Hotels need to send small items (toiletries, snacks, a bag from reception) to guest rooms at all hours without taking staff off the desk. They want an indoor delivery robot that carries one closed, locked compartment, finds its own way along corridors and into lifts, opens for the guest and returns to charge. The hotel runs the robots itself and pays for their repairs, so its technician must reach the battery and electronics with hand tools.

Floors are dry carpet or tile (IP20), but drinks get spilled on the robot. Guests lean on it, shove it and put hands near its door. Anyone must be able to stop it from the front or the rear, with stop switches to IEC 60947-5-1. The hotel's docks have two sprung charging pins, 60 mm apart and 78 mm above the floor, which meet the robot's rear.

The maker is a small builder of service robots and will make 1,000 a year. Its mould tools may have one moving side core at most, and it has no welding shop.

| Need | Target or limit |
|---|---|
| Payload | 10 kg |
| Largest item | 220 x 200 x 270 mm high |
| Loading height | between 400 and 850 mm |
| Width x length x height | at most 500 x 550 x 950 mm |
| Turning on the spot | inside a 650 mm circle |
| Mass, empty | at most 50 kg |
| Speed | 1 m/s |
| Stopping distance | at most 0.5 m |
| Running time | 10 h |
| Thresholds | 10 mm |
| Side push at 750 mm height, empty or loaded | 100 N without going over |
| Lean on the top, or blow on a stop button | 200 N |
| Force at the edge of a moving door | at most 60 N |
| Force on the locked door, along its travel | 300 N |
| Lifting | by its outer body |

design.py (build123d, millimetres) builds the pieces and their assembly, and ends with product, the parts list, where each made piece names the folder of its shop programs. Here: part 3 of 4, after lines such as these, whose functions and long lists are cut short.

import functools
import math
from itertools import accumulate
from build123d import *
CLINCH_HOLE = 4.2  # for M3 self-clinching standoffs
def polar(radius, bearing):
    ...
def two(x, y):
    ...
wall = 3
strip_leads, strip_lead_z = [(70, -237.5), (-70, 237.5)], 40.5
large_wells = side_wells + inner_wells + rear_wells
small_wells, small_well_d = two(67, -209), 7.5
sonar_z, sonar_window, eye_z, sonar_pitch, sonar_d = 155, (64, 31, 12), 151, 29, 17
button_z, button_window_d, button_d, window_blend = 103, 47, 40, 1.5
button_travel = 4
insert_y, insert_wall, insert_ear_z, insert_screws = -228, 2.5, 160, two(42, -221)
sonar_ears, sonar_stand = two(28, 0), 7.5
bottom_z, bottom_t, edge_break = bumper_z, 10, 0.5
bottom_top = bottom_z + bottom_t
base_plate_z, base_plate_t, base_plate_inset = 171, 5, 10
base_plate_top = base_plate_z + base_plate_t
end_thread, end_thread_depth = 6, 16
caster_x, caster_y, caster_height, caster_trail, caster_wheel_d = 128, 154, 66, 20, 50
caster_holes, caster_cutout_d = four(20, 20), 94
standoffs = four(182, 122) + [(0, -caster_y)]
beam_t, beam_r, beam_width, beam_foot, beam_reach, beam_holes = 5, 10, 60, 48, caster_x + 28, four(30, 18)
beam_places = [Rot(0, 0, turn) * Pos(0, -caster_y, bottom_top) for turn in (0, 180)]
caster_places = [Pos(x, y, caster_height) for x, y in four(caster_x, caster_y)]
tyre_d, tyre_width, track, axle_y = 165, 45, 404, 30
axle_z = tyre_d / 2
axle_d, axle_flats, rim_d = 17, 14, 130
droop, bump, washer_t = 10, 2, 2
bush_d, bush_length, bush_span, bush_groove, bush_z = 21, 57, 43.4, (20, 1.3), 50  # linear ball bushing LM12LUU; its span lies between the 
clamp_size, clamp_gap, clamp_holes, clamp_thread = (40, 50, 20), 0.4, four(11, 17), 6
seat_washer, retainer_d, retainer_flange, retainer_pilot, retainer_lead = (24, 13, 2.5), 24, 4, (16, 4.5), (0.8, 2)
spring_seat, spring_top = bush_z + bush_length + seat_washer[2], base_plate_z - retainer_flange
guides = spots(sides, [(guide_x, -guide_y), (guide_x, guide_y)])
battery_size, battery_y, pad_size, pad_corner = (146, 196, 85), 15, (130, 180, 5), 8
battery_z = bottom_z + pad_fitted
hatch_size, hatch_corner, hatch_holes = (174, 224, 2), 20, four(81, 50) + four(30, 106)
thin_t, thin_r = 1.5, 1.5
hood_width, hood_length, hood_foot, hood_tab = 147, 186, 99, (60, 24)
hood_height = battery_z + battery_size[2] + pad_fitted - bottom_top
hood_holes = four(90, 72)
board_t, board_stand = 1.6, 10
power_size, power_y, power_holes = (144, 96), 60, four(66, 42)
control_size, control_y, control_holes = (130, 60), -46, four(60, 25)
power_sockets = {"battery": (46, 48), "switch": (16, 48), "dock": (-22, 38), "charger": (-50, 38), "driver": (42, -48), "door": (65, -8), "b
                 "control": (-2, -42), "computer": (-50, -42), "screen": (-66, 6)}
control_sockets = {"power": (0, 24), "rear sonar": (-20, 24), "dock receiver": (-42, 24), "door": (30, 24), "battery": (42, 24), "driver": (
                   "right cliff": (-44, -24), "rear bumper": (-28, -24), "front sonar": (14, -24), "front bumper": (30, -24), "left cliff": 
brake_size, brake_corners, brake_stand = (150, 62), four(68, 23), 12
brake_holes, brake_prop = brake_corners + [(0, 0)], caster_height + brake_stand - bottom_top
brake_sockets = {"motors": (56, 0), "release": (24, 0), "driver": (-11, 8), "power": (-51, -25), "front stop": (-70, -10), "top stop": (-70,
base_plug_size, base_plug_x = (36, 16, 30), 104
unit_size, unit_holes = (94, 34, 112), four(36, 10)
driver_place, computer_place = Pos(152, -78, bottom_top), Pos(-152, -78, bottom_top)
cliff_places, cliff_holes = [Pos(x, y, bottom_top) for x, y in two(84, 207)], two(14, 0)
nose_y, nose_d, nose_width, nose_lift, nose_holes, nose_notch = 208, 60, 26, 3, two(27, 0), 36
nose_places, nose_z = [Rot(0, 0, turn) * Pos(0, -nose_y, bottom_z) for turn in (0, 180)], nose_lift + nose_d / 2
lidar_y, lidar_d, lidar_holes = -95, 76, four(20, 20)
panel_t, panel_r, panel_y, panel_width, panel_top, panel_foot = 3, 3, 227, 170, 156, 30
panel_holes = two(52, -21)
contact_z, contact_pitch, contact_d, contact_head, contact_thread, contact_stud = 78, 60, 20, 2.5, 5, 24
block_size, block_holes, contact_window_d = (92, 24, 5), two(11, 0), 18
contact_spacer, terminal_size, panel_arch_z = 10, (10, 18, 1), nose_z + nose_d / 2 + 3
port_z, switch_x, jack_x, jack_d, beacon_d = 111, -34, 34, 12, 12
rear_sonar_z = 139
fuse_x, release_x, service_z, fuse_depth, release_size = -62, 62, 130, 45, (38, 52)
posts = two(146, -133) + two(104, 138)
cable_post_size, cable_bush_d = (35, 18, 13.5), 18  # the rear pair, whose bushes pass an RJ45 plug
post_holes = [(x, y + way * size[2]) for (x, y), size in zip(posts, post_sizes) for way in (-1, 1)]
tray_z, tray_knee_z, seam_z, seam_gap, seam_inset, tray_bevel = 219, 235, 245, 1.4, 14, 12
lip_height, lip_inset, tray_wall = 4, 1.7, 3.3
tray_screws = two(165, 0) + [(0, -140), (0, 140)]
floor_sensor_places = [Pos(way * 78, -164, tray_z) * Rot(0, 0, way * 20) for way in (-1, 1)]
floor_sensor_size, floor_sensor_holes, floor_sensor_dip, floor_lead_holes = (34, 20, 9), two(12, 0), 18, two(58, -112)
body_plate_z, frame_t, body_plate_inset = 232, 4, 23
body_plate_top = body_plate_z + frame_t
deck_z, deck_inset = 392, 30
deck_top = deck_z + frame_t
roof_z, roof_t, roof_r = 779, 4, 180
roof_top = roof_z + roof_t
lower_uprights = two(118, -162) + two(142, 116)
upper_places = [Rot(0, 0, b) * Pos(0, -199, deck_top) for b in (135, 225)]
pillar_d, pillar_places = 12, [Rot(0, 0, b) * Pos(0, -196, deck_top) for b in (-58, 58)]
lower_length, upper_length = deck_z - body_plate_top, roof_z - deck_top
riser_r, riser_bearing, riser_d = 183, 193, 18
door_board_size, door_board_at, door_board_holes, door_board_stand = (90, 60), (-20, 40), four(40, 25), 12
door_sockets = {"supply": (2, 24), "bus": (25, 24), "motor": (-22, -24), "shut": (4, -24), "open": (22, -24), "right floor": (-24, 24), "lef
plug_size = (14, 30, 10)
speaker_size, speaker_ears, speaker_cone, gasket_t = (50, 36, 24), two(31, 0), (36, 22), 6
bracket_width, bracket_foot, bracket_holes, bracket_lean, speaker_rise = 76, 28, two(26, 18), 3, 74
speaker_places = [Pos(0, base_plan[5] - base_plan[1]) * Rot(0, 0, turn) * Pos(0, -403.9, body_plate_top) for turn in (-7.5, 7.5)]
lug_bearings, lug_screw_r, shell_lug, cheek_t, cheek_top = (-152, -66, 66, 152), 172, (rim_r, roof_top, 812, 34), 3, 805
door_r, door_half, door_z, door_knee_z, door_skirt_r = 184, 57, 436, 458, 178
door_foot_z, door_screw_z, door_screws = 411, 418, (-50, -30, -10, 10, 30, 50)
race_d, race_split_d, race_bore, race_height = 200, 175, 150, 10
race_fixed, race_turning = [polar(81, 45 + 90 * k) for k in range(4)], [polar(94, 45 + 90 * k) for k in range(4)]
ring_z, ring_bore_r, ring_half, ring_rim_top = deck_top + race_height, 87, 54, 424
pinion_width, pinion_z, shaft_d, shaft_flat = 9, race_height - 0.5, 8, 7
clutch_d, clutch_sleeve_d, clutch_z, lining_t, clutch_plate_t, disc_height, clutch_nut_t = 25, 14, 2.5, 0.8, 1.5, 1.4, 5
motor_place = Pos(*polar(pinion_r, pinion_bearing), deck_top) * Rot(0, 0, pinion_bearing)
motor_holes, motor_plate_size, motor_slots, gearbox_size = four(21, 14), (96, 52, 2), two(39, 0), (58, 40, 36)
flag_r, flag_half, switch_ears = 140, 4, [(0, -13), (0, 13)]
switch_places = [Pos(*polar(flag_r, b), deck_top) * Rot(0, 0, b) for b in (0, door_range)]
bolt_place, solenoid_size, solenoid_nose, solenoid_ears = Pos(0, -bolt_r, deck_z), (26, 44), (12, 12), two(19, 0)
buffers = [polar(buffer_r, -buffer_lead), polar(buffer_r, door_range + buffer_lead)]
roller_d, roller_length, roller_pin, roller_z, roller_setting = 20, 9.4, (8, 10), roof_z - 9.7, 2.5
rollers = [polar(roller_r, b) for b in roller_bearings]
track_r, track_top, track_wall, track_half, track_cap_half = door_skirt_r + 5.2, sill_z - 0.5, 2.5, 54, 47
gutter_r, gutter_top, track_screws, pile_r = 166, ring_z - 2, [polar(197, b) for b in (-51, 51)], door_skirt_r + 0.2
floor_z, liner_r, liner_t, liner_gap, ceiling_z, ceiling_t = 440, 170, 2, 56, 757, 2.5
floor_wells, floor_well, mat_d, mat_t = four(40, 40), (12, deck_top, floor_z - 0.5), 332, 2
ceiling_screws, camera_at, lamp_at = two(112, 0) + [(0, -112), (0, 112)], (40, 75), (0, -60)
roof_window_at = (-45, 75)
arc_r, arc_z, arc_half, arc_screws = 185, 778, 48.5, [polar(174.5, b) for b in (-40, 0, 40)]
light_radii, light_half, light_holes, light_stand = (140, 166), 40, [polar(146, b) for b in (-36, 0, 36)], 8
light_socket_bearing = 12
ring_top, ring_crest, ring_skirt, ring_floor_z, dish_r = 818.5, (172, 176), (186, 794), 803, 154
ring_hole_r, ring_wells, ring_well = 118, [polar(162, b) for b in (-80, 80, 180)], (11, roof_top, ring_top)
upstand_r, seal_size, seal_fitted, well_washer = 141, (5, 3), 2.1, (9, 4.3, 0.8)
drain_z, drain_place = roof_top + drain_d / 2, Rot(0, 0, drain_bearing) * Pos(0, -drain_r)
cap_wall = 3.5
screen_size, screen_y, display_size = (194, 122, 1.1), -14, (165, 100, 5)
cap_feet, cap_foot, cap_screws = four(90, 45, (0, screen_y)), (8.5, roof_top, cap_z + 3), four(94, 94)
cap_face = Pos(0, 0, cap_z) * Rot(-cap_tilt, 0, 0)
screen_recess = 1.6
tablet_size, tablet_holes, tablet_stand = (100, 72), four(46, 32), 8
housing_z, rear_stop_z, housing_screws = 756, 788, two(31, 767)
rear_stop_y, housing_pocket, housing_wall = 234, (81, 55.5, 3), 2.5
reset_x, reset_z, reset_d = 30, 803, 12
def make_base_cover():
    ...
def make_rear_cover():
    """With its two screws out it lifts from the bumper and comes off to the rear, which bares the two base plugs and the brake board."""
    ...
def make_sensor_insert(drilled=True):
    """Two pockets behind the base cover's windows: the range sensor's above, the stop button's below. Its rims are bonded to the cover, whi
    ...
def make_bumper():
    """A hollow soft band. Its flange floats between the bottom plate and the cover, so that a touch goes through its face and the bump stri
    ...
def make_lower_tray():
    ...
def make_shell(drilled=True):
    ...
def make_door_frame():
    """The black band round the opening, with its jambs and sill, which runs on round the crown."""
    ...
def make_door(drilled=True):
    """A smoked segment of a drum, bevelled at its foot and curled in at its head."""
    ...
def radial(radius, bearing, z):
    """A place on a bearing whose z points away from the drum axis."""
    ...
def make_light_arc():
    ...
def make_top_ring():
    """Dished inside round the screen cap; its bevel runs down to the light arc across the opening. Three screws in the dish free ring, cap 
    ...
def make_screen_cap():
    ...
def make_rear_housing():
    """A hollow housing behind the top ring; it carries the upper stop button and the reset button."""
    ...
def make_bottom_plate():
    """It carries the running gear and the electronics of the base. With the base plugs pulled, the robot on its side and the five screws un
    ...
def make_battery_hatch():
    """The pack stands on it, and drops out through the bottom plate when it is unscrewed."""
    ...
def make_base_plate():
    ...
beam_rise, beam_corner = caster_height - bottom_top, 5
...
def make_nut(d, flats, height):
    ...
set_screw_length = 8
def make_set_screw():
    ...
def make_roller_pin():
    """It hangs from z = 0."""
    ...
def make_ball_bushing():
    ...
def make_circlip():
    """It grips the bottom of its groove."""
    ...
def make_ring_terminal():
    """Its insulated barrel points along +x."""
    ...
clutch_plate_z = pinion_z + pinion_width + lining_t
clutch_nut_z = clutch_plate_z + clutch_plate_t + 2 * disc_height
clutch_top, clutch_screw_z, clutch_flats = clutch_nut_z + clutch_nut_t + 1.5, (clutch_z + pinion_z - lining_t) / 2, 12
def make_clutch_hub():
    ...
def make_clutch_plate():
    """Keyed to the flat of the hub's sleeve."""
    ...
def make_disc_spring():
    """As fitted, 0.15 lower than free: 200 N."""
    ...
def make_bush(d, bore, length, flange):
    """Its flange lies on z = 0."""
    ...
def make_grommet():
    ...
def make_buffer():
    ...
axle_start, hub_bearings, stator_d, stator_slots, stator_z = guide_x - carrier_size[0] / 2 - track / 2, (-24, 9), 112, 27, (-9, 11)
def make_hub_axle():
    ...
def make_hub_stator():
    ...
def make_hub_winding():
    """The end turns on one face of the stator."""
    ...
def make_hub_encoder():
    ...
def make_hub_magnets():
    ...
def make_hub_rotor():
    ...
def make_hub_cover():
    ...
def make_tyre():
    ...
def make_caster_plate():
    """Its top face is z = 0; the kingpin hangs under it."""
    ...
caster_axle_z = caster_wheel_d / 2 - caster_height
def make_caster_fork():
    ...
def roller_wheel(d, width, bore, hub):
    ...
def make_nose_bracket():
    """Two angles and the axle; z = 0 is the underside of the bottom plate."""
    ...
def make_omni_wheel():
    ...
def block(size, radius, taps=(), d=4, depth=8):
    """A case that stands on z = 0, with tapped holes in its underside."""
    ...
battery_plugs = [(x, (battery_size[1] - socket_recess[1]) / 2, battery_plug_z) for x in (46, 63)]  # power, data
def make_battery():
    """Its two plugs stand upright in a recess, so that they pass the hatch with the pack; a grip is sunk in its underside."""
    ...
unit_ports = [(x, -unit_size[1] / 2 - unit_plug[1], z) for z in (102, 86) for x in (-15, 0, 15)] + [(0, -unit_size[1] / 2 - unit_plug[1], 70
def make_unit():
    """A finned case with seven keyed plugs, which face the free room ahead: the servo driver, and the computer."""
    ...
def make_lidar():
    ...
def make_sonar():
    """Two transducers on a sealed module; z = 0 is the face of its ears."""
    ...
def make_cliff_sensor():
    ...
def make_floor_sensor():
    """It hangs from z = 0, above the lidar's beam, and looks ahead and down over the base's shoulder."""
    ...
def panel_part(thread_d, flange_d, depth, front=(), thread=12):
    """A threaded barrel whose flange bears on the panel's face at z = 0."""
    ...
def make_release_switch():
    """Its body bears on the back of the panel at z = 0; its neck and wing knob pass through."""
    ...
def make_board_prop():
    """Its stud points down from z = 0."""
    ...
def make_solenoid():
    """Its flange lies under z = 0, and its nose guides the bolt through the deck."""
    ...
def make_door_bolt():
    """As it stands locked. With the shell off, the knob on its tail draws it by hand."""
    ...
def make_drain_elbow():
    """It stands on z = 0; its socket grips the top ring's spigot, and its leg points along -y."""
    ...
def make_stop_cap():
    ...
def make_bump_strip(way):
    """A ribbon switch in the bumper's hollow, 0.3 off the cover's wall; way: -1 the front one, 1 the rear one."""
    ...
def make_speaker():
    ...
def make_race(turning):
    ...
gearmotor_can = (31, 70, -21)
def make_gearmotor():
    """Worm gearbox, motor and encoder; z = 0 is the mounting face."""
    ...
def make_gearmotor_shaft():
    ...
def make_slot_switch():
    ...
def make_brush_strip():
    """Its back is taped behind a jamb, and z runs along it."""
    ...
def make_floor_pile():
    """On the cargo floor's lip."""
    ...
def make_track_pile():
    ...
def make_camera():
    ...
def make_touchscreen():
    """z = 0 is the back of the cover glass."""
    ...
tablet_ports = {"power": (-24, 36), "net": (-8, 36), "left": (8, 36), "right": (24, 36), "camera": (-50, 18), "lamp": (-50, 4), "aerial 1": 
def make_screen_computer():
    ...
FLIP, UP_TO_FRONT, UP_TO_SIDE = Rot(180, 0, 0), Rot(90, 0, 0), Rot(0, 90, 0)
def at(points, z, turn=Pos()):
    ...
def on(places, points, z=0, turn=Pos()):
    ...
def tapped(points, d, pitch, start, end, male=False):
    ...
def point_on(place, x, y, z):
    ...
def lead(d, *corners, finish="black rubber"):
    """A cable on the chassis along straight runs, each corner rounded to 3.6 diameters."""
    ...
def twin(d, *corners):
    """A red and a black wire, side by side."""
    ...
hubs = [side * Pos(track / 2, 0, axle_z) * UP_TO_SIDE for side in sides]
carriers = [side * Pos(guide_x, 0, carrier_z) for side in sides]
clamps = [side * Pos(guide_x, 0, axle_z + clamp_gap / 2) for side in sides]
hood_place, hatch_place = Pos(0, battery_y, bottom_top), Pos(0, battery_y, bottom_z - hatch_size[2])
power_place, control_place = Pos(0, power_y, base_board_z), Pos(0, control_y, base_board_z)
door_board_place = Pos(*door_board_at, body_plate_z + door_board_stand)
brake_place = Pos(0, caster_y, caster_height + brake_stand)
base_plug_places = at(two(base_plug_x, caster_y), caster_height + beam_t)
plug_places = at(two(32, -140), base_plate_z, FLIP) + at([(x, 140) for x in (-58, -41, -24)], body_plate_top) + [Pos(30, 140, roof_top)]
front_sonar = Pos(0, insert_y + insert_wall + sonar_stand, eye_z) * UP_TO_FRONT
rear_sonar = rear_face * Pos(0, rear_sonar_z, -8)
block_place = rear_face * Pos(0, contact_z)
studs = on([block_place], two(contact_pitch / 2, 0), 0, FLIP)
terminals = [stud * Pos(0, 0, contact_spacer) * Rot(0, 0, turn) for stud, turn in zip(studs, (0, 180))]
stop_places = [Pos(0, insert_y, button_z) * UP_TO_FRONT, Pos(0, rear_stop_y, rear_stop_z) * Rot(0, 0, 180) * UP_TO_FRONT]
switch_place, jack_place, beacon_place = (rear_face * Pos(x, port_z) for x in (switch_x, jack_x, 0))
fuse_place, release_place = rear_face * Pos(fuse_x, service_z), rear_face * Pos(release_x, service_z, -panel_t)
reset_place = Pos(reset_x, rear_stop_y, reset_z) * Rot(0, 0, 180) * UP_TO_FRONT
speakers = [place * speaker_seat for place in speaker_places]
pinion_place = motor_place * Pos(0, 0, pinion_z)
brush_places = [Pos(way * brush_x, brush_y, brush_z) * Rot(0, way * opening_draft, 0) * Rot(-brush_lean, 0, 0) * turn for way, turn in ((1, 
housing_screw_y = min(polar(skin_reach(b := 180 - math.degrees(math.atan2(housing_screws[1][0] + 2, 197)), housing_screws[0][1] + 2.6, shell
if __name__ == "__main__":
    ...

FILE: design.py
    aerial_places = [cap_face * Pos(x, y, -cap_wall) * Rot(0, 0, turn) * FLIP for x, y, turn in ((-122, -14, 90), (122, -14, 90), (60, 95, 0))]
    door_screw_places = [radial(door_skirt_r, b, door_screw_z) for b in door_screws]

    button = functools.partial(make_screw, "ISO7380")
    pillar, standoff, guide_post, slot_post, caster_beam, lower_upright, upper_upright = make_pillar(), make_standoff(), make_guide_post(), make_slot_post(), make_caster_beam(), make_lower_upright(), make_upper_upright()
    carrier, axle_clamp, spring, bump_sleeve, rebound_ring, pad = make_wheel_carrier(), make_axle_clamp(), make_spring(), make_bump_sleeve(), make_rebound_ring(), make_battery_pad()
    dock_contact, speaker_bracket, gasket, roller, door_nut = make_dock_contact(), make_speaker_bracket(), make_speaker_gasket(), make_roller(), make_nut(3, 5.5, 2.4)
    hub_axle, hub_stator, hub_winding, hub_encoder, hub_magnets, hub_rotor, hub_cover, tyre = make_hub_axle(), make_hub_stator(), make_hub_winding(), make_hub_encoder(), make_hub_magnets(), make_hub_rotor(), make_hub_cover(), make_tyre()
    inner_ring, outer_ring, bush, washer = tube(22.8, axle_d, 10), tube(35, 22.85, 10), make_ball_bushing(), tube(15, 5.3, washer_t)
    cable_bush = make_bush(cable_bush_d, cable_bush_d - 2, base_plate_t, (cable_bush_d + 1.5, 1))
    retainer, circlip, spring_washer, nose_bracket, omni_wheel = make_spring_retainer(), make_circlip(), tube(*seat_washer), make_nose_bracket(), make_omni_wheel()
    floor_sensor, plug, terminal, spacer = make_floor_sensor(), block(plug_size, 1.5), make_ring_terminal(), make_nut(contact_thread, 8, contact_spacer)
    base_plug, sealing_washer = block(base_plug_size, 1.5), tube(*well_washer)

    cable_post, lining, disc_spring = make_cable_post(), tube(clutch_d, clutch_sleeve_d + 0.2, lining_t), make_disc_spring()
    caster_plate, caster_fork, caster_wheel = make_caster_plate(), make_caster_fork(), roller_wheel(caster_wheel_d, 19, 6.05, 21.8)
    unit, sonar, cliff_sensor, speaker, slot_switch, buffer, brush = make_unit(), make_sonar(), make_cliff_sensor(), make_speaker(), make_slot_switch(), make_buffer(), make_brush_strip()
    stop_body, stop_cap, large_nut, small_nut, contact_nut = panel_part(22, 44, 30, [(7.05, 2.5), (7.05, -2 * button_travel), (0, -2 * button_travel)]), make_stop_cap(), make_nut(22, 26, 3), make_nut(12, 15, 2.5), make_nut(5, 8, 6.2)
    stand_8, stand_10, stand_12, pin, aerial = tube(CLINCH_HOLE, 3, 8), tube(CLINCH_HOLE, 3, board_stand), tube(CLINCH_HOLE, 3, door_board_stand), make_roller_pin(), block((40, 12, 0.6), 1)

    assembly = Compound(children=[
        Pos(0, 0, bottom_z) * make_bottom_plate(),  # Bottom plate-1
        Pos() * make_bumper(),  # Bumper-1
        Pos() * make_bump_strip(-1),  # Bump strip-1
        Pos() * make_bump_strip(1),  # Rear bump strip-1
        *[p * caster_beam for p in beam_places],  # Caster beam
        *[p * make_screw("ISO4762", 5, 10) for p in on(beam_places, beam_holes, beam_t)],  # Beam screw
        *[p * caster_plate for p in caster_places],  # Caster plate
        *[p * caster_fork for p in caster_places],  # Caster fork
        *[p * caster_wheel for p in on(caster_places, [(0, caster_trail)], caster_axle_z, UP_TO_SIDE)],  # Caster wheel
        *[p * button(5, 8) for p in on(caster_places, caster_holes, -2.5, FLIP)],  # Caster screw
        *[p * stand_12 for p in on(beam_places[1:], brake_corners, beam_rise)],  # Beam standoff
        Pos(0, caster_y, bottom_top) * make_board_prop(),  # Board prop-1
        brake_place * make_brake_board(),  # Brake board-1
        *[p * button(3, 6) for p in on([brake_place], brake_holes, board_t)],  # Brake board screw
        *[p * base_plug for p in base_plug_places],  # Base plug
        *[p * nose_bracket for p in nose_places],  # Nose bracket
        *[p * Pos(0, 0, nose_z - bottom_z) * UP_TO_SIDE * omni_wheel for p in nose_places],  # Nose roller
        *[p * button(4, 6) for p in on(nose_places, nose_holes, -2, FLIP)],  # Nose screw
        *[p * guide_post for p in at(guides, bottom_top)],  # Guide post
        *[p * washer for p in at(guides, bottom_z, FLIP) + at(guides, base_plate_z + retainer_pilot[1])],  # Guide washer
        *[p * button(5, 16) for p in at(guides, bottom_z - washer_t, FLIP) + at(guides, base_plate_z + retainer_pilot[1] + washer_t)],  # Guide screw
        *[p * rebound_ring for p in at(guides, bottom_top)],  # Rebound ring
        *[p * spring_washer for p in at(guides, bush_z + bush_length)],  # Spring washer
        *[p * bump_sleeve for p in at(guides, spring_seat)],  # Bump sleeve
        *[p * spring for p in at(guides, spring_seat)],  # Spring
        *[p * retainer for p in at(guides, spring_top)],  # Spring retainer
        *[p * bush for p in at(guides, bush_z)],  # Bush
        *[p * circlip for p in at(guides, bush_z + (bush_length + bush_span) / 2) + at(guides, bush_z + (bush_length - bush_span) / 2, FLIP)],  # Circlip
        *[p * carrier for p in carriers],  # Wheel carrier
        *[p * axle_clamp for p in clamps],  # Axle clamp
        *[p * make_screw("ISO4762", clamp_thread, 30) for p in on(clamps, clamp_holes, clamp_size[2])],  # Clamp screw
        *[p * hub_axle for p in hubs],  # Hub axle
        *[p * hub_stator for p in hubs],  # Hub stator
        *[p * turn * hub_winding for p in hubs for turn in (Pos(0, 0, stator_z[0]) * FLIP, Pos(0, 0, stator_z[1]))],  # Hub winding
        *[p * Pos(0, 0, stator_z[0]) * FLIP * hub_encoder for p in hubs],  # Hub encoder
        *[p * Pos(0, 0, z) * inner_ring for p in hubs for z in hub_bearings],  # Hub bearing inner
        *[p * Pos(0, 0, z) * outer_ring for p in hubs for z in hub_bearings],  # Hub bearing outer
        *[p * hub_magnets for p in hubs],  # Hub magnets
        *[p * hub_rotor for p in hubs],  # Hub rotor
        *[p * hub_cover for p in hubs],  # Hub cover
        *[p * tyre for p in hubs],  # Tyre
        *[p * standoff for p in at(standoffs, bottom_top)],  # Standoff
        *[p * button(end_thread, 20) for p in at(standoffs, bottom_z, FLIP)],  # Chassis screw
        *[p * button(end_thread, 16) for p in at(standoffs, base_plate_top)],  # Standoff screw
        hatch_place * make_battery_hatch(),  # Battery hatch-1
        *[p * button(4, 6) for p in on([hatch_place], hatch_holes, 0, FLIP)],  # Hatch screw
        *[Pos(0, battery_y, z) * pad for z in (bottom_z, bottom_top + hood_height - pad_size[2])],  # Battery pad
        Pos(0, battery_y, battery_z) * make_battery(),  # Battery-1
        hood_place * make_battery_hood(),  # Battery hood-1
        *[p * button(4, 6) for p in on([hood_place], hood_holes, thin_t)],  # Hood screw
        *[p * stand_10 for p in on([hood_place], hood_standoffs, hood_height)],  # Hood standoff
        power_place * make_power_board(),  # Power board-1
        control_place * make_control_board(),  # Control board-1
        *[p * button(3, 6) for p in on([power_place], power_holes, board_t) + on([control_place], control_holes, board_t) + on([door_board_place], door_board_holes, board_t)],  # Board screw
        driver_place * unit,  # Servo driver-1
        computer_place * unit,  # Navigation computer-1
        *[p * button(4, 16) for p in on([driver_place, computer_place], unit_holes, -bottom_t, FLIP)],  # Unit screw
        *[p * cliff_sensor for p in cliff_places],  # Cliff sensor
        *[p * button(3, 6) for p in on(cliff_places, cliff_holes, 2)],  # Cliff screw
        Pos(0, panel_y, bottom_top) * make_dock_panel(),  # Dock panel-1
        *[p * button(4, 8) for p in on([Pos(0, panel_y, bottom_top)], panel_holes, panel_t)],  # Panel screw
        block_place * make_contact_block(),  # Contact block-1
        *[p * button(3, 8) for p in on([block_place], block_holes, block_size[2])],  # Block screw
        *[p * dock_contact for p in on([block_place], two(contact_pitch / 2, 0), block_size[2])],  # Dock contact
        *[p * spacer for p in studs],  # Contact spacer
        *[p * terminal for p in terminals],  # Ring terminal
        *[p * Pos(0, 0, terminal_size[2]) * contact_nut for p in terminals],  # Contact nut
        switch_place * panel_part(22, 25, 30, [(9, 2.5), (9, 4), (0, 4)]),  # Main switch-1
        jack_place * panel_part(jack_d, 16, 18, [(2.9, 2.5), (2.9, -7), (0, -7)], 8),  # Charge socket-1
        beacon_place * panel_part(beacon_d, 15, 18, [(4, 2.5), (2.5, 4.5), (0, 5)], 8),  # Dock receiver-1
        fuse_place * panel_part(22, 27, fuse_depth, [(9, 2.5), (9, 10), (0, 10)]),  # Fuse holder-1
        release_place * make_release_switch(),  # Release switch-1
        reset_place * panel_part(reset_d, 15, 18, [(4.5, 2.5), (4.5, 3.5), (0, 3.5)], 8),  # Reset switch-1
        *[p * Pos(0, 0, -t) * FLIP * large_nut for p, t in ((switch_place, panel_t), (stop_places[0], insert_wall), (stop_places[1], housing_wall), (fuse_place, panel_t))],  # Switch nut
        release_place * Pos(0, 0, panel_t) * large_nut,  # Switch nut-5
        *[p * Pos(0, 0, -t) * FLIP * small_nut for p, t in ((jack_place, panel_t), (beacon_place, panel_t), (reset_place, housing_wall))],  # Socket nut
        *[p * sonar for p in (front_sonar, rear_sonar)],  # Range sensor
        *[p * stand_8 for p in on([rear_sonar], sonar_ears, 8, FLIP)],  # Panel standoff
        *[p * button(3, 6) for p in on([rear_sonar], sonar_ears, -2, FLIP)],  # Sensor screw
        Pos(0, 0, base_plate_z) * make_base_plate(),  # Base plate-1
        Pos(0, lidar_y, base_plate_top) * make_lidar(),  # Lidar-1
        *[p * button(3, 10) for p in on([Pos(0, lidar_y, base_plate_z)], lidar_holes, 0, FLIP)],  # Lidar screw
        *[p * slot_post for p in at(posts[:2], base_plate_top)],  # Slot post
        *[p * cable_post for p in at(posts[2:], base_plate_top)],  # Cable post
        *[p * make_screw("ISO4762", 4, 16) for p in at(post_holes, base_plate_z, FLIP) + at(post_holes, body_plate_top)],  # Post screw
        *[p * cable_bush for p in at(posts[2:], base_plate_z, FLIP) + at(posts[2:] + floor_lead_holes, body_plate_top)],  # Cable bush
        *[p * plug for p in plug_places],  # Harness plug
        Pos() * make_base_cover(),  # Base cover-1
        Pos() * make_rear_cover(),  # Rear cover-1
        *[p * button(4, 8) for p in at(large_wells, base_plate_top + wall)],  # Cover screw
        *[p * button(3, 8) for p in at(small_wells, base_plate_top + wall)],  # Front cover screw
        Pos() * make_sensor_insert(),  # Sensor insert-1
        *[p * make_screw("TAPPING", 2.9, 9.5) for p in on([front_sonar], sonar_ears, -2, FLIP) + at(insert_screws, insert_ear_z, FLIP)],  # Insert screw
        stop_places[0] * stop_body,  # Stop switch-1
        stop_places[0] * stop_cap,  # Stop button-1
        stop_places[1] * stop_body,  # Top stop switch-1
        stop_places[1] * stop_cap,  # Top stop button-1
        Pos() * make_lower_tray(),  # Lower tray-1
        *[p * floor_sensor for p in floor_sensor_places],  # Floor sensor
        *[p * button(3, 8) for p in on(floor_sensor_places, floor_sensor_holes, tray_wall)],  # Floor sensor screw
        Pos(0, 0, body_plate_z) * make_body_plate(),  # Body plate-1
        *[p * make_screw("TAPPING", 3.5, 13) for p in at(tray_screws, body_plate_top)],  # Tray screw
        *[p * lower_upright for p in at(lower_uprights, body_plate_top)],  # Lower upright
        *[p * upper_upright for p in upper_places],  # Upper upright
        *[p * button(end_thread, 16) for p in at(lower_uprights, body_plate_z, FLIP) + at(lower_uprights, deck_top) + on(upper_places, [(0, 0)], -frame_t, FLIP) + on(upper_places, [(0, 0)], upper_length + roof_t)],  # Upright screw
        *[p * pillar for p in pillar_places],  # Pillar
        *[p * button(end_thread, 16) for p in on(pillar_places, [(0, 0)], -frame_t, FLIP) + on(pillar_places, [(0, 0)], upper_length + roof_t)],  # Pillar screw
        *[p * stand_12 for p in at(door_board_standoffs, body_plate_z)],  # Body standoff
        door_board_place * make_door_board(),  # Door board-1
        *[p * speaker_bracket for p in speaker_places],  # Speaker bracket
        *[p * button(4, 8) for p in on(speaker_places, bracket_holes, panel_t)],  # Bracket screw
        *[p * speaker for p in speakers],  # Speaker
        *[p * button(3, 5) for p in on(speakers, speaker_ears, 2)],  # Speaker screw
        *[p * Pos(0, 0, speaker_size[2]) * gasket for p in speakers],  # Speaker gasket
        Pos(0, 0, deck_z) * make_deck(),  # Deck-1
        Pos(*polar(riser_r, riser_bearing), deck_z) * make_grommet(),  # Grommet-1
        Pos(0, 0, deck_top) * make_race(False),  # Turntable inner ring-1
        Pos(0, 0, deck_top) * make_race(True),  # Turntable outer ring-1
        *[p * button(4, 10) for p in at(race_fixed, deck_z, FLIP) + at(race_turning, ring_z + wall)],  # Turntable screw
        motor_place * make_motor_plate(),  # Motor plate-1
        *[p * button(4, 6) for p in on([motor_place], motor_slots, motor_plate_size[2])],  # Motor plate screw
        motor_place * make_gearmotor(),  # Door motor-1
        motor_place * make_gearmotor_shaft(),  # Door motor shaft-1
        *[p * button(4, 8) for p in on([motor_place], motor_holes, motor_plate_size[2])],  # Motor screw
        motor_place * make_clutch_hub(),  # Clutch hub-1
        motor_place * Pos(shaft_flat - shaft_d / 2 + set_screw_length, 0, clutch_screw_z) * UP_TO_SIDE * make_set_screw(),  # Set screw-1
        *[pinion_place * Pos(0, 0, z) * lining for z in (-lining_t, pinion_width)],  # Clutch lining
        pinion_place * make_pinion(),  # Pinion-1
        motor_place * Pos(0, 0, clutch_plate_z) * make_clutch_plate(),  # Clutch plate-1
        *[motor_place * turn * disc_spring for turn in (Pos(0, 0, clutch_nut_z - disc_height) * FLIP, Pos(0, 0, clutch_nut_z - disc_height))],  # Clutch spring
        motor_place * Pos(0, 0, clutch_nut_z) * make_nut(clutch_sleeve_d, 19, clutch_nut_t),  # Clutch nut-1
        *[p * slot_switch for p in switch_places],  # Door switch
        *[p * button(3, 6) for p in on(switch_places, switch_ears, 2)],  # Switch screw
        *[p * buffer for p in at(buffers, deck_top)],  # Door buffer
        *[p * button(4, 10) for p in at(buffers, deck_z, FLIP)],  # Buffer screw
        bolt_place * make_solenoid(),  # Bolt solenoid-1
        bolt_place * make_door_bolt(),  # Door bolt-1
        *[p * button(4, 6) for p in on([bolt_place], solenoid_ears, -2, FLIP)],  # Solenoid screw
        Pos() * make_door_ring(),  # Door ring-1
        Pos() * make_door(),  # Door-1
        *[p * button(3, 10) for p in door_screw_places],  # Door screw
        *[radial(nut_r, b, door_screw_z) * Rot(0, 0, 90) * FLIP * door_nut for b in door_screws],  # Door nut
        Pos() * make_cargo_floor(),  # Cargo floor-1
        *[p * button(4, 8) for p in at(floor_wells, deck_top + wall)],  # Floor screw
        Pos() * make_floor_pile(),  # Floor pile-1
        Pos() * make_door_track(),  # Door track-1
        *[p * button(4, 8) for p in at(track_screws, deck_top + track_wall)],  # Track screw
        Pos() * make_track_pile(),  # Track pile-1
        Pos(0, 0, floor_z) * make_floor_mat(),  # Floor mat-1
        Pos() * make_liner(),  # Liner-1
        Pos() * make_ceiling(),  # Ceiling-1
        Pos(*camera_at, ceiling_z + ceiling_t) * make_camera(),  # Cargo camera-1
        Pos(*lamp_at, ceiling_z) * FLIP * block((120, 10, 3), 1),  # Cargo lamp-1
        Pos(0, 0, roof_z) * make_roof_plate(),  # Roof plate-1
        *[p * make_screw("TAPPING", 3.5, 13) for p in at(ceiling_screws, roof_top)],  # Ceiling screw
        *[p * roller for p in at(rollers, roller_z)],  # Roller
        *[p * pin for p in at(rollers, roof_z)],  # Roller pin
        *[p * button(4, 12) for p in at(rollers, roof_top)],  # Roller screw
        *[p * stand_8 for p in at(roof_standoffs, roof_z)],  # Roof standoff
        Pos(0, 0, roof_z + light_stand) * make_light_board(),  # Light board-1
        Pos(0, 0, roof_z + tablet_stand) * make_screen_computer(),  # Screen computer-1
        *[p * button(3, 6) for p in at(light_holes, roof_z + light_stand + board_t) + at(tablet_holes, roof_z + tablet_stand + board_t)],  # Roof board screw
        Pos() * make_light_arc(),  # Light arc-1
        *[p * button(3, 6) for p in at(arc_screws, roof_top + 2.5)],  # Arc screw
        Pos() * make_shell(),  # Shell-1
        Pos() * make_rear_housing(),  # Rear housing-1
        *[Pos(x, housing_screw_y, z) * UP_TO_FRONT * make_screw("TAPPING", 3.5, 13) for x, z in housing_screws],  # Housing screw
        Pos() * make_door_frame(),  # Door frame-1
        *[p * brush for p in brush_places],  # Brush strip
        *[p * button(4, 10) for p in at([polar(lug_screw_r, b) for b in lug_bearings], roof_top + 2 * wall)],  # Shell screw
        Pos() * make_top_ring(),  # Top ring-1
        Pos(0, 0, roof_top) * drain_place * make_drain_elbow(),  # Drain elbow-1
        *[p * sealing_washer for p in at(ring_wells, roof_top + wall)],  # Ring washer
        *[p * button(4, 8) for p in at(ring_wells, roof_top + wall + well_washer[2])],  # Ring screw
        cap_face * Pos(0, 0, -cap_wall) * FLIP * tube(2 * upstand_r + seal_size[0], 2 * upstand_r - seal_size[0], seal_size[1]),  # Cap seal-1
        Pos() * make_screen_cap(),  # Screen cap-1
        *[p * make_screw("TAPPING", 3.5, 13) for p in at(cap_screws, ring_floor_z - wall, FLIP)],  # Cap screw
        *[p * aerial for p in aerial_places],  # Aerial
        cap_face * Pos(0, screen_y, -screen_recess) * make_touchscreen(),  # Touchscreen-1
    ])


    UP, DOWN, FRONT, REAR = (0, 0, 1), (0, 0, -1), (0, -1, 0), (0, 1, 0)
    power, control, door_plug, brake = ({name: point_on(place, x, y, 4) for name, (x, y) in sockets.items()}
                                        for place, sockets in ((power_place, power_sockets), (control_place, control_sockets), (door_board_place, door_sockets), (brake_place, brake_sockets)))
    driver, computer = ([point_on(place, *port) for port in unit_ports] for place in (driver_place, computer_place))
    pack_plug, pack_data = (point_on(Pos(0, battery_y, battery_z), *spot) for spot in battery_plugs)
    inline = {name: sorted((point_on(place, 0, way * plug_size[1] / 2, plug_size[2] / 2) for way in (-1, 1)), key=lambda end: end.Y)
              for name, place in zip(("front stop", "front sonar", "screen", "net", "body stop", "roof stop"), plug_places)}
    tablet = {name: Vector(x, y, roof_z + tablet_stand + board_t + 3.5) for name, (x, y) in tablet_ports.items()}
    channel_x, low_z, high_z, loft_z = hood_width / 2 + 14, 158, 166, tablet["power"].Z  # the ways beside the hood, over the boards and over the roof
    light_plug = Vector(*polar(light_radii[0], light_socket_bearing), loft_z - 1)

    def level(point, z):
        return point.X, point.Y, z

    def ahead(point, y):
        return point.X, y, point.Z

    def in_post(side, slot, low, high):
        x, y, _ = Vector(posts[2 + (side > 0)]) + polar(4, 120 * slot)
        return (x, y, low), (x, y, high)

    def in_riser(slot, low, high):
        x, y, _ = Vector(polar(riser_r, riser_bearing)) + polar(4.5, 72 * slot)
        return (x, y, low), (x, y, high)

    # Each lead that crosses from the chassis to the rest of the robot: where it enters the front of a base plug, and where it leaves its top
    crossing = {name: (place, x) for place, row in zip(base_plug_places, ({"front stop": 14, "top stop": 7, "screen": 0, "net": -7, "lidar": -14}, {"front sonar": -14, "door": -4, "bus": 4})) for name, x in row.items()}
    fixed_end = {name: point_on(place, x, -base_plug_size[1] / 2, base_plug_size[2] / 2) for name, (place, x) in crossing.items()}
    free_end = {name: point_on(place, x, 0, base_plug_size[2]) for name, (place, x) in crossing.items()}
    fuse_in, fuse_out = (point_on(fuse_place, 0, y, -fuse_depth) for y in (-4, 4))

    def into_plug(name, z, y=126):
        """Down from z in front of a base plug, and into it."""
        return (fixed_end[name].X, y, z), ahead(fixed_end[name], y), fixed_end[name]

    def from_plug(name, z=112):
        return free_end[name], level(free_end[name], z)

    def motor_lead(k, *corners):
        """It hangs in a loop from the end of the sprung axle."""
        end, side = point_on(hubs[k], 0, 0, axle_start), 2 * k - 1
        cable = lead(6, end, (side * 86, axle_y, axle_z), (side * 84, axle_y - 50, 58), *corners)
        return cable | {"through": [[("right carrier", "left carrier")[k], *point[1:]] for point in cable["through"][:4]] + cable["through"][5:]}

    # Rails
    #   25.6 V, 30 A: battery, 30 A fuse in the dock panel and main switch, to the power board, on 4 mm2 wires; the dock contacts and the charge socket feed the battery through an ideal diode and a 7 A fuse each, 5 A
    #   drive 25.6 V, 30 A: behind the drive relay; feeds the servo driver and, by a 2 A fuse, the door board. The control board first sees it dead, which finds a welded contact, then switches on a 22 ohm PTC to precharge it
    #   converters 25.6 V, 4 A: behind a 5 A fuse
    #   coils 25.6 V, 0.15 A: the latch relay, the drive relay and four brake relays, through a slow 1 A fuse, one contact of both stop buttons and of the release switch, and the latch relay itself
    #   12 V, 3 A, twice: one converter for the navigation computer, one for the screen computer with its screen, amplifier, lamp and light board
    #   5 V, 1 A: a converter for the control board and its sensors; 3.3 V is made on the control and door boards, and the stop timer's 5 V on the brake board
    #   ground: tied to the chassis at one screw of the power board
    #   plugs: battery XT60 male, main switch XT90, servo driver XT60 female, charging XT30, door VH, 12 V XH; none fits a socket of another kind
    #   signal plugs: sensors on 5 V PH 3-way, range sensors PH 4-way, CAN XH 3-way, battery gauge ZH 3-way, navigation computer ZH 4-way; each CAN and RS485 socket has a TVS array
    # Stopping
    #   either stop button drops the latch relay, which stays out until both are closed and the reset button is pressed anew
    #   a button, the release switch, a fall of the control board's enable or a loss of supply all start one timer, which runs on the brake board's capacitors
    #   at once the servo driver brakes, from 1.2 m/s in 0.7 s and 0.42 m, and holds still; loaded, that takes a friction of 0.39, and the rear casters stay down
    #   at 0.92 s the timer shuts the driver's bridges off; at 1.01 s it opens the drive relay and lets the brake relays short both motors' phases
    #   the phases stay shorted while the robot is stopped, off or flat; it has no holding brake, and creeps down a 1:12 ramp at about 0.1 m/s
    #   the release switch opens that short with or without power, so that the robot can be wheeled
    # Drives and inputs
    #   hub motors, with Hall sensors and encoders: one lead each to the servo driver, 15 A a channel, which the control board commands over CAN; leads from its phases and its stop inputs to the brake board
    #   door motor and encoder: one lead to the door board's bridge, limited to 0.7 A, which is 33 N at the door's edge; bolt solenoid, shut and open switches and floor sensors: a lead each to the door board, which is on the same CAN
    #   stop buttons, with the reset button, and release switch: a lead each to the brake board; range sensors and the battery's gauge (RS485), rear cliff sensors, bump strips and dock receiver: a lead each to the control board
    #   lidar: USB to the navigation computer; camera, touchscreen, speakers and aerials: a lead each to the screen computer, which has Ethernet to the navigation computer
    # All eight leads that leave the chassis part at the two base plugs behind the rear cover; in-line plugs free the base cover, the body and the shell. Ties, board plugs and slack aren't drawn
    cables = [
        # The pack's leads are long enough for it to clear the hatch
        lead(4.4, *(Vector(corner) - (3.6, 0, 0) for corner in (pack_plug, level(pack_plug, 98), (pack_plug.X, 140, 98), ahead(power["battery"], 140), power["battery"]))),
        lead(4.4, *(Vector(corner) + (3.6, 0, 0) for corner in (pack_plug, level(pack_plug, 92))), ahead(fuse_in, 150), fuse_in, finish="red rubber"),
        lead(4.4, fuse_out, ahead(fuse_out, 164), power["battery"] + (3.6, 24, 0), power["battery"] + (3.6, 0, 0), finish="red rubber"),
        lead(3, pack_data, level(pack_data, 84), (pack_data.X, 118, 100), (pack_data.X, 118, 162), level(control["battery"], 162), control["battery"], finish="grey rubber"),
        *twin(4.4, power["switch"], power["switch"] + (0, 30, 0), (-switch_x, 180, port_z), point_on(switch_place, 0, 0, -30)),
        *(lead(2.5, power["dock"] + (0, way * 2.5, 0), level(power["dock"] + (0, way * 2.5, 0), 158 - way * 2), (-18 + way * 2, 194, 156), (way * 2, 194, contact_z + 18), (way * 2, end.Y, contact_z), end, finish=finish)
          for way, finish, end in zip((1, -1), ("red rubber", "black rubber"), (point_on(place, terminal_size[1], 0, 2.4) for place in terminals))),
        lead(4, power["charger"], level(power["charger"], 158), (-jack_x, 150, 158), (-jack_x, 184, port_z), point_on(jack_place, 0, 0, -18)),
        *twin(4.4, power["driver"], power["driver"] + (0, -17, 0), (channel_x, -5, driver[0].Z), (channel_x, -140, driver[0].Z), ahead(driver[0], -140), driver[0]),
        motor_lead(1, (channel_x, -70, 60), (channel_x, -104, driver[3].Z), (channel_x, -152, driver[3].Z), ahead(driver[3], -152), driver[3]),
        motor_lead(0, (-86, -104, 60), (10, -104, 60), (34, -112, driver[4].Z), (50, -172, driver[4].Z), ahead(driver[4], -172), driver[4]),
        *(lead(4.5, end, level(end, top), (99, 112, top), (99, -20, z), (99, -162, z), (port.X, -162, z), ahead(port, -128), port, finish="red rubber")
          for end, top, z, port in ((brake["motors"] + (0, 3, 0), 112, 106, driver[5]), (brake["motors"] - (0, 3, 0), 120, 150, driver[2]))),
        lead(3, brake["driver"], level(brake["driver"], 146), (93, 112, 146), (93, 40, 98), (93, -136, 98), ahead(driver[6], -136), driver[6], finish="yellow rubber"),
        lead(4, power["brake"], level(power["brake"], 150), level(brake["power"], 150), brake["power"], finish="yellow rubber"),

        lead(7, brake["release"], level(brake["release"], service_z + 6), point_on(release_place, -release_size[0] / 2, 0, 14 - release_size[1])),
        lead(4, power["control"], level(power["control"], low_z), level(control["power"], low_z), control["power"]),
        lead(4, power["computer"], level(power["computer"], low_z), (-channel_x, 10, low_z), (-channel_x, -40, computer[2].Z), (-channel_x, -136, computer[2].Z), ahead(computer[2], -136), computer[2]),
        lead(3, control["driver"], level(control["driver"], 162), (110, -150, 162), ahead(driver[1], -150), driver[1], finish="grey rubber"),
        lead(3, control["computer"], level(control["computer"], 162), (-110, -150, 162), ahead(computer[1], -150), computer[1], finish="grey rubber"),
        lead(3, (0, lidar_y, base_plate_top - 3), (0, lidar_y, 156), (-114, -50, 160), (-114, 100, 160), *from_plug("lidar", 160)[::-1]),
        lead(3, computer[4], ahead(computer[4], -150), (-100, -150, computer[4].Z), (-102, 96, 108), ahead(fixed_end["lidar"], 132), fixed_end["lidar"]),
        lead(3, control["front sonar"], level(control["front sonar"], 152), (84, -30, 152), *into_plug("front sonar", 152), finish="grey rubber"),
        lead(3, *from_plug("front sonar", high_z), (76, -60, high_z), ahead(inline["front sonar"][1], -104), inline["front sonar"][1], finish="grey rubber"),
        lead(3, inline["front sonar"][0], ahead(inline["front sonar"][0], -170), (0, -194, eye_z), point_on(front_sonar, 0, 0, -10), finish="grey rubber"),
        lead(3, control["rear sonar"], level(control["rear sonar"], high_z), (-20, 160, high_z), (0, 194, rear_sonar_z), point_on(rear_sonar, 0, 0, -10), finish="grey rubber"),
        lead(2.5, control["dock receiver"], level(control["dock receiver"], high_z), (-26, 10, high_z), (-26, 150, high_z), (0, 194, port_z), point_on(beacon_place, 0, 0, -18), finish="grey rubber"),
        *(lead(2.5, control[name], level(control[name], 154), (way * 80, -30, 154), (way * 80, 140, 154), (way * 81, 170, 92), level(place.position, 92), point_on(place, 0, 0, 10), finish="grey rubber")
          for name, way, place in zip(("right cliff", "left cliff"), (-1, 1), cliff_places)),
        *(wire for name, (x, y), via in zip(("front bumper", "rear bumper"), strip_leads, ([(52, -110, 156), (52, -196, 150)], [(-76, -20, 160), (-76, 140, 160), (-76, 168, 98), (-66, 200, 96)]))
          for wire in twin(1.2, control[name], level(control[name], 156), *via, (0.9 * x, 0.9 * y, 70), (x, 0.95 * y, strip_lead_z), (x, 1.002 * y, strip_lead_z))),
        *(lead(3, brake[name], level(brake[name], z), *into_plug(name, z), finish="yellow rubber") for name, z in (("front stop", 112), ("top stop", 122))),
        lead(3.5, *from_plug("front stop", high_z), (-76, -60, high_z), ahead(inline["front stop"][1], -104), inline["front stop"][1], finish="yellow rubber"),
        lead(3.5, inline["front stop"][0], ahead(inline["front stop"][0], -174), (-32, -172, button_z), (0, -178, button_z), point_on(stop_places[0], 0, 0, -30), finish="yellow rubber"),
        # Up the left rear post to the door board
        lead(4, power["door"], level(power["door"], 158), *into_plug("door", 158), finish="red rubber"),
        lead(3, control["door"], level(control["door"], 160), (106, 30, 160), *into_plug("bus", 160), finish="grey rubber"),
        lead(4, *from_plug("door"), *in_post(1, 0, 150, 266), level(door_plug["supply"], 270), door_plug["supply"], finish="red rubber"),
        lead(3, *from_plug("bus"), *in_post(1, 1, 142, 284), level(door_plug["bus"], 284), door_plug["bus"], finish="grey rubber"),
        *twin(1.4, door_plug["bolt"], level(door_plug["bolt"], 300), point_on(bolt_place, 0, 40, -20), point_on(bolt_place, 0, solenoid_size[0] / 2, -20)),
        lead(4, door_plug["motor"], level(door_plug["motor"], 290), (-140, -62, 300), point_on(motor_place, 118, 0, gearmotor_can[2]), point_on(motor_place, gearbox_size[0] / 2 + gearmotor_can[1], 0, gearmotor_can[2])),
        *(lead(2.5, door_plug[name], level(door_plug[name], 275), level(place.position, 310), point_on(place, 0, 0, -5), finish="grey rubber") for name, place in zip(("shut", "open"), switch_places)),
        *(lead(2.5, door_plug[name], level(door_plug[name], 280), (*hole, 280), (*hole, tray_z + 9.2), level(place.position, tray_z + 9.2), place.position, finish="grey rubber")
          for name, hole, place in zip(("right floor", "left floor"), floor_lead_holes, floor_sensor_places)),
        # Up the right rear post to the plugs on the body plate, then behind the liner to the top
        lead(4, power["screen"], level(power["screen"], 148), *into_plug("screen", 148, 118), finish="red rubber"),
        lead(4, computer[5], ahead(computer[5], -136), (-94, -136, computer[5].Z - 6), (-96, 96, 104), ahead(fixed_end["net"], 132), fixed_end["net"], finish="blue rubber"),
        *(lead(d, *from_plug(start), *in_post(-1, slot, 146, high), (inline[name][0].X, 90, high), ahead(inline[name][0], 90), inline[name][0], finish=finish) for start, name, d, finish, slot, high in (
            ("screen", "screen", 4, "red rubber", 0, 272), ("net", "net", 4, "blue rubber", 2, 280), ("top stop", "body stop", 3, "yellow rubber", 1, 288))),
        *(lead(4, inline[name][1], ahead(inline[name][1], 178), *in_riser(slot, 340, loft_z), (tablet[port].X, 120, loft_z), tablet[port], finish=finish)
          for name, port, slot, finish in (("screen", "power", 0, "red rubber"), ("net", "net", 1, "blue rubber"))),
        lead(3, inline["body stop"][1], ahead(inline["body stop"][1], 178), *in_riser(2, 330, rear_stop_z), (-4, 102, rear_stop_z), ahead(inline["roof stop"][0], 102), inline["roof stop"][0], finish="yellow rubber"),
        lead(3, inline["roof stop"][1], ahead(inline["roof stop"][1], 171), (0, 180, rear_stop_z), point_on(stop_places[1], 0, 0, -30), finish="yellow rubber"),
        *twin(1.2, inline["roof stop"][1] + (0, 0, 3), ahead(inline["roof stop"][1] + (0, 0, 3), 171), (5, 182, rear_stop_z + 5), (5, 201.5, rear_stop_z + 5), point_on(reset_place, 0, 0, -31), point_on(reset_place, 0, 0, -18)),
        *(wire for place, slot, name in zip(speakers, (3, 4), ("right", "left"))
          for wire in twin(1.4, point_on(place, 0, speaker_size[1] / 2, 11), level(point_on(place, 0, 0, 11), 350), *in_riser(slot, 358 + 4 * slot, loft_z + 5), (tablet[name].X, 110, loft_z + 5), tablet[name] + (0, 30, 0), tablet[name])),
        # In the top
        lead(2.5, tablet["light"], tablet["light"] + (0, -40, 0), (*polar(110, light_socket_bearing), light_plug.Z), light_plug),
        lead(2.5, (camera_at[0] - 12, camera_at[1], ceiling_z + 8), (10, camera_at[1], ceiling_z + 11), (*roof_window_at, ceiling_z + 11), (*roof_window_at, loft_z), (-66, 50, loft_z), tablet["camera"] + (-16, 0, 0), tablet["camera"]),
        *twin(1.2, (lamp_at[0] - 59.4, lamp_at[1], ceiling_z - 1.5), (lamp_at[0] - 70, lamp_at[1], ceiling_z - 1.5), (lamp_at[0] - 70, lamp_at[1], ceiling_z + 13), (-52, 72, ceiling_z + 13), (-52, 72, loft_z - 4),
             (-72, 50, loft_z), tablet["lamp"] + (-22, 0, 0), tablet["lamp"]),
        lead(2, tablet["display"], tablet["display"] + (0, -16, 0), point_on(cap_face, tablet["display"].X, tablet["display"].Y - 16, -screen_recess - display_size[2])),
        *(lead(1.1, point_on(place, 0, 0, 0.6), point_on(place, 0, 0, 7), tablet[name] + (math.copysign(16, tablet[name].X), 0, 0), tablet[name]) for place, name in zip(aerial_places, ("aerial 1", "aerial 2", "aerial 3"))),
    ]

    WHITE, BLACK, POWDER, ALUMINIUM = "#e6e4e2 plastic", "#111214 plastic", "black paint", "aluminium"
    made = {
        "Bottom plate": ("mild steel S235", POWDER), "Battery hatch": ("mild steel S235", POWDER), "Caster beam": ("structural steel S355", "zinc steel"), "Battery hood": ("mild steel S235", "zinc steel"),
        "Dock panel": ("mild steel S235", POWDER), "Speaker bracket": ("mild steel S235", "zinc steel"), "Motor plate": ("mild steel S235", "zinc steel"),
        "Base plate": ("aluminium 5052-H32", ALUMINIUM), "Body plate": ("aluminium 5052-H32", ALUMINIUM), "Deck": ("aluminium 5052-H32", ALUMINIUM), "Roof plate": ("aluminium 5052-H32", ALUMINIUM),
        "Standoff": ("aluminium 6061-T6", ALUMINIUM), "Pillar": ("aluminium 6061-T6", ALUMINIUM), "Slot post": ("aluminium 6061-T6", ALUMINIUM), "Cable post": ("aluminium 6061-T6", ALUMINIUM),
        "Wheel carrier": ("aluminium 6061-T6", ALUMINIUM), "Axle clamp": ("aluminium 6061-T6", ALUMINIUM),
        "Lower upright": ("aluminium 6063-T6", ALUMINIUM), "Upper upright": ("aluminium 6063-T6", ALUMINIUM),
        "Guide post": ("hardened shaft steel", "steel"), "Spring retainer": ("aluminium 6061-T6", ALUMINIUM), "Spring": ("spring steel", "spring steel"), "Bump sleeve": ("acetal (POM)", "white plastic"), "Rebound ring": ("rubber NR", "black rubber"),
        "Battery pad": ("foam", "dark grey foam"), "Speaker gasket": ("foam", "black foam"), "Floor mat": ("silicone", "dark grey rubber"),
        "Contact block": ("acetal (POM)", BLACK), "Dock contact": ("brass C360", "nickel"), "Pinion": ("brass C360", "brass"), "Door ring": ("acetal (POM)", BLACK), "Roller": ("acetal (POM)", "white plastic"),
        "Bumper": ("TPE", "#5d5f63 plastic"), "Base cover": ("ABS", WHITE), "Rear cover": ("ABS", WHITE), "Sensor insert": ("ABS", WHITE), "Lower tray": ("ABS", WHITE), "Shell": ("ABS", WHITE),
        "Door frame": ("PC-ABS", BLACK), "Door": ("PC", "#131c30 plastic"), "Light arc": ("acrylic", "#7fd0f5 plastic"), "Top ring": ("ABS", "#25272a plastic"), "Screen cap": ("ABS", BLACK), "Rear housing": ("ABS", "#25272a plastic"),
        "Door track": ("ABS", BLACK), "Cargo floor": ("ABS", "dark grey plastic"), "Liner": ("ABS", "dark grey plastic"), "Ceiling": ("ABS", "dark grey plastic"),
        "Power board": ("FR4", "green plastic"), "Control board": ("FR4", "green plastic"), "Brake board": ("FR4", "green plastic"), "Door board": ("FR4", "green plastic"), "Light board": ("FR4", "white plastic"),
    }
    standard = {
        "ISO4762 M4x16": ["Post screw"], "ISO4762 M5x10": ["Beam screw"], "ISO4762 M6x30": ["Clamp screw"],
        "ISO7380 M3x5": ["Speaker screw"], "ISO7380 M3x6": ["Board screw", "Brake board screw", "Cliff screw", "Sensor screw", "Switch screw", "Roof board screw", "Arc screw"],
        "ISO7380 M3x8": ["Block screw", "Front cover screw", "Floor sensor screw"], "ISO7380 M3x10": ["Lidar screw", "Door screw"],
        "ISO7380 M4x6": ["Nose screw", "Hood screw", "Hatch screw", "Motor plate screw", "Solenoid screw"], "ISO7380 M4x8": ["Panel screw", "Bracket screw", "Cover screw", "Motor screw", "Floor screw", "Ring screw", "Track screw"],
        "ISO7380 M4x10": ["Turntable screw", "Buffer screw", "Shell screw"], "ISO7380 M4x12": ["Roller screw"], "ISO7380 M5x8": ["Caster screw"], "ISO7380 M5x16": ["Guide screw"], "ISO7380 M6x16": ["Standoff screw", "Upright screw", "Pillar screw"],
        "ISO7380 M4x16": ["Unit screw"], "ISO7380 M6x20": ["Chassis screw"], "NYLON M4": ["Ring washer"],
        "TAPPING 2.9x9.5": ["Insert screw"], "TAPPING 3.5x13": ["Tray screw", "Ceiling screw", "Housing screw", "Cap screw"], "ISO4026 M4x8": ["Set screw"], "ISO4032 M3": ["Door nut"], "ISO7040 M5": ["Contact nut"],
        "STANDOFF M3x8": ["Panel standoff", "Roof standoff"], "STANDOFF M3x10": ["Hood standoff"], "STANDOFF M3x12": ["Body standoff", "Beam standoff"], "ISO7089 M12": ["Spring washer"],
    }
    HUB = "hub servo motor 6.5 inch, 24 V 150 W, direct drive, with Hall sensors and 4096-count encoder"
    CASTER, NOSE, TURNTABLE = "swivel castor 50 mm, plate 52 x 52, 40 kg", "double omni wheel 60 mm on a sunk bracket, 20 kg", "turntable ball bearing 150 x 200 x 10"
    GEARMOTOR, STOP = "worm gear motor 24 V 10 W, 50:1, 60 rpm, self-locking, with encoder", "emergency stop switch 22 mm, latching, twist to release, 2 NC, 24 V 3 A"
    # No finger fits round the sunk front button to twist it: the latch relay holds its stop, and only the reset button ends it
    SUNK_STOP, CLUTCH = "mushroom stop switch 22 mm, spring return, 2 positive-opening NC, 24 V 3 A", "friction torque limiter 25 mm, bore 8, 0.5 to 5 N m"
    RIBBON = "ribbon contact switch 24 V 0.1 A with 8k2 end resistor, self-adhesive"
    BOLT = "solenoid bolt 24 V 7 W, pin 8, stroke 8, pulls 5 N, locked by its spring without power, 1000 N across"
    centre = [(0, 0)]
    units = {  # name: what is bought, finish, material, grams, threads
        "Hub axle": (HUB, "steel", "steel", 140), "Hub stator": (HUB, "steel", "steel", 1000), "Hub winding": (HUB, "copper", "copper", 180), "Hub encoder": (HUB, "green plastic", "FR4", 15),
        "Hub bearing inner": (HUB, "steel", "steel", 14), "Hub bearing outer": (HUB, "steel", "steel", 26), "Hub magnets": (HUB, "nickel", "steel", 195),
        "Hub rotor": (HUB, "black paint", "steel", 680), "Hub cover": (HUB, ALUMINIUM, "aluminium", 135), "Tyre": (HUB, "black rubber", "rubber", 390),
        "Caster plate": (CASTER, "zinc steel", "steel", 90), "Caster fork": (CASTER, "zinc steel", "steel", 80), "Caster wheel": (CASTER, "black rubber", "polyurethane", 55),
        "Nose bracket": (NOSE, "black paint", "steel", 28), "Nose roller": (NOSE, "black rubber", "polyurethane", 75),
        "Bush": ("linear ball bushing LM12LUU, 12 x 21 x 57, with wipers", "steel", "steel", 80), "Circlip": ("circlip DIN 471, 21 x 1.2", "blackened steel", "spring steel", 1.4),
        "Guide washer": ("heavy washer DIN 7349, 5.3 x 15 x 2", "zinc steel", "steel", 2.4),
        "Battery": ("LiFePO4 battery pack 25.6 V 20 Ah with protection board, thermistor and charge gauge on RS485", "#1f62c4 plastic", "PVC", 4500),
        "Servo driver": ("two-channel servo driver 24 V, 15 A a channel, CAN, with quick-stop and bridge-enable inputs", "black paint", "aluminium", 480, tapped(unit_holes, 4, 0.7, 0, 8)),
        "Navigation computer": ("fanless computer 12 V 15 W", ALUMINIUM, "aluminium", 560, tapped(unit_holes, 4, 0.7, 0, 8)),
        "Lidar": ("2D lidar 5 V 2 W, 30 m", BLACK, "PC", 190, tapped(lidar_holes, 3, 0.5, 0, 6)),
        "Range sensor": ("twin ultrasonic range sensor 5 V 0.1 W, RS485", BLACK, "ABS", 22), "Cliff sensor": ("time-of-flight cliff sensor 5 V 0.1 W", BLACK, "ABS", 5),
        "Floor sensor": ("multi-zone time-of-flight floor sensor 5 V 0.3 W, 1 m", BLACK, "ABS", 7, tapped(floor_sensor_holes, 3, 0.5, 0, -6.5)),
        "Bump strip": (RIBBON + ", 645 long", "yellow plastic", "PVC", 23), "Rear bump strip": (RIBBON + ", 650 long", "yellow plastic", "PVC", 23),
        "Contact spacer": ("hexagon spacer M5 x 10, tapped through", "nickel", "brass", 3, tapped(centre, contact_thread, 0.8, 0, contact_spacer)),
        "Ring terminal": ("insulated crimp ring terminal M5, 1.5 mm2", "tin", "copper", 1), "Harness plug": ("keyed in-line plug and socket on a self-adhesive mount, 30 V 5 A", "white plastic", "PA6", 5),
        "Main switch": ("latching push switch 22 mm, 24 V 30 A", "stainless steel", "stainless steel", 40, tapped(centre, 22, 1, 0, -12, True)),
        "Fuse holder": ("panel fuse holder 22 mm with fuse 10 x 38, 32 V 30 A", BLACK, "bakelite", 35, tapped(centre, 22, 1, 0, -12, True)),
        "Release switch": ("rotary cam switch 22 mm, two positions, 5 poles, 24 V 20 A", BLACK, "PA6", 95, tapped(centre, 22, 1, 8, 0, True)),
        "Reset switch": ("push switch 12 mm, spring return, 1 NO, 24 V 2 A", "#1f62c4 plastic", "PA6", 6, tapped(centre, reset_d, 1, 0, -8, True)),
        "Base plug": ("keyed and latched 24-way plug with angled socket on a self-adhesive mount, 30 V 5 A", "white plastic", "PA6", 18),
        "Board prop": ("hexagon spacer M3 x 44, male and female", "nickel", "brass", 9, tapped(centre, 3, 0.5, 0, -6, True) + tapped(centre, 3, 0.5, brake_prop, brake_prop - 8)),
        "Bolt solenoid": (BOLT, "zinc steel", "steel", 125), "Door bolt": (BOLT, "steel", "steel", 38),
        "Drain elbow": ("rubber reducing elbow, bores 11 and 8, cut to length", "black rubber", "rubber EPDM", 6), "Cap seal": ("self-adhesive closed-cell EPDM foam strip 5 x 3", "black foam", "foam", 2),
        "Charge socket": ("DC charging socket 12 mm with shutter, 30 V 5 A", BLACK, "PA6", 8, tapped(centre, jack_d, 1, 0, -8, True)),
        "Dock receiver": ("infrared receiver 12 mm, 5 V 0.05 W", BLACK, "PC", 5, tapped(centre, beacon_d, 1, 0, -8, True)),
        "Switch nut": ("panel nut M22 x 1", "nickel", "brass", 5, tapped(centre, 22, 1, 0, 3)), "Socket nut": ("panel nut M12 x 1", "nickel", "brass", 2, tapped(centre, 12, 1, 0, 2.5)),
        "Stop switch": (SUNK_STOP, "chrome", "zinc", 45, tapped(centre, 22, 1, 0, -12, True)), "Stop button": (SUNK_STOP, "#b3101f plastic", "PC", 8),
        "Top stop switch": (STOP, "chrome", "zinc", 45, tapped(centre, 22, 1, 0, -12, True)), "Top stop button": (STOP, "#b3101f plastic", "PC", 8),
        "Speaker": ("boxed loudspeaker 4 ohm 3 W", BLACK, "ABS", 50), "Cable bush": ("nylon cable bush for an 18 mm hole", BLACK, "PA6", 0.4), "Grommet": ("rubber grommet 18 x 22 x 4", "black rubber", "rubber", 2),
        "Turntable inner ring": (TURNTABLE, "steel", "steel", 400, tapped(race_fixed, 4, 0.7, 0, race_height - 1)), "Turntable outer ring": (TURNTABLE, "steel", "steel", 480, tapped(race_turning, 4, 0.7, race_height, 1)),
        "Door motor": (GEARMOTOR, "zinc steel", "zinc", 350, tapped(motor_holes, 4, 0.7, 0, -9)), "Door motor shaft": (GEARMOTOR, "steel", "steel", 35),
        "Clutch hub": (CLUTCH, "blackened steel", "steel", 38, tapped(centre, clutch_sleeve_d, 1, clutch_top, clutch_plate_z + clutch_plate_t, True)
                       + [{"male": False, "d": 4, "pitch": 0.7, "from": [clutch_d / 2, 0, clutch_screw_z], "to": [shaft_d / 2, 0, clutch_screw_z]}]),
        "Clutch lining": (CLUTCH, "#6b5a45 plastic", "phenolic laminate", 0.5), "Clutch plate": (CLUTCH, "steel", "steel", 4), "Clutch spring": (CLUTCH, "blackened steel", "spring steel", 2),
        "Clutch nut": (CLUTCH, "zinc steel", "steel", 6, tapped(centre, clutch_sleeve_d, 1, 0, clutch_nut_t)),
        "Door switch": ("slotted optical switch 5 V 20 mA", BLACK, "PC", 3), "Door buffer": ("rubber buffer 15 x 20 with M4 insert", "black rubber", "rubber", 7, tapped(centre, 4, 0.7, 0, 8)),
        "Roller pin": ("shoulder pin 8 x 10, tapped M4", "stainless steel", "stainless steel", 5.5, tapped(centre, 4, 0.7, 0, -roller_pin[1])),
        "Brush strip": ("self-adhesive brush seal 20 mm", BLACK, "felt", 8), "Floor pile": ("self-adhesive pile seal 6 x 8", BLACK, "felt", 4), "Track pile": ("self-adhesive pile seal 6 x 5", BLACK, "felt", 3),
        "Cargo camera": ("USB camera module 5 V 0.6 W", BLACK, "ABS", 8), "Cargo lamp": ("self-adhesive LED strip 12 V 1.2 W", "white plastic", "silicone", 5),
        "Screen computer": ("screen computer 12 V 8 W with Wi-Fi, cellular and long-range radios and a 2 x 3 W amplifier", "green plastic", "FR4", 75),
        "Touchscreen": ("7 inch touchscreen 1024 x 600, 5 V 2.5 W, with cover glass", "#1b1f27 plastic", "glass", 190), "Aerial": ("self-adhesive film aerial", BLACK, "PET", 1),
    }
    pieces = {name: {"folder": name.lower().replace(" ", "_"), "material": material, "finish": finish} for name, (material, finish) in made.items()}
    pieces |= {name: {"bought": size} for size, names in standard.items() for name in names}
    pieces |= {name: dict(zip(("bought", "finish", "material", "grams", "threads"), unit)) for name, unit in units.items()}
    pieces["Circlip"]["flexible"] = True

    bodies, joints, stops, springs, drives, drive_steps = {"chassis": []}, [], [], [], [], []
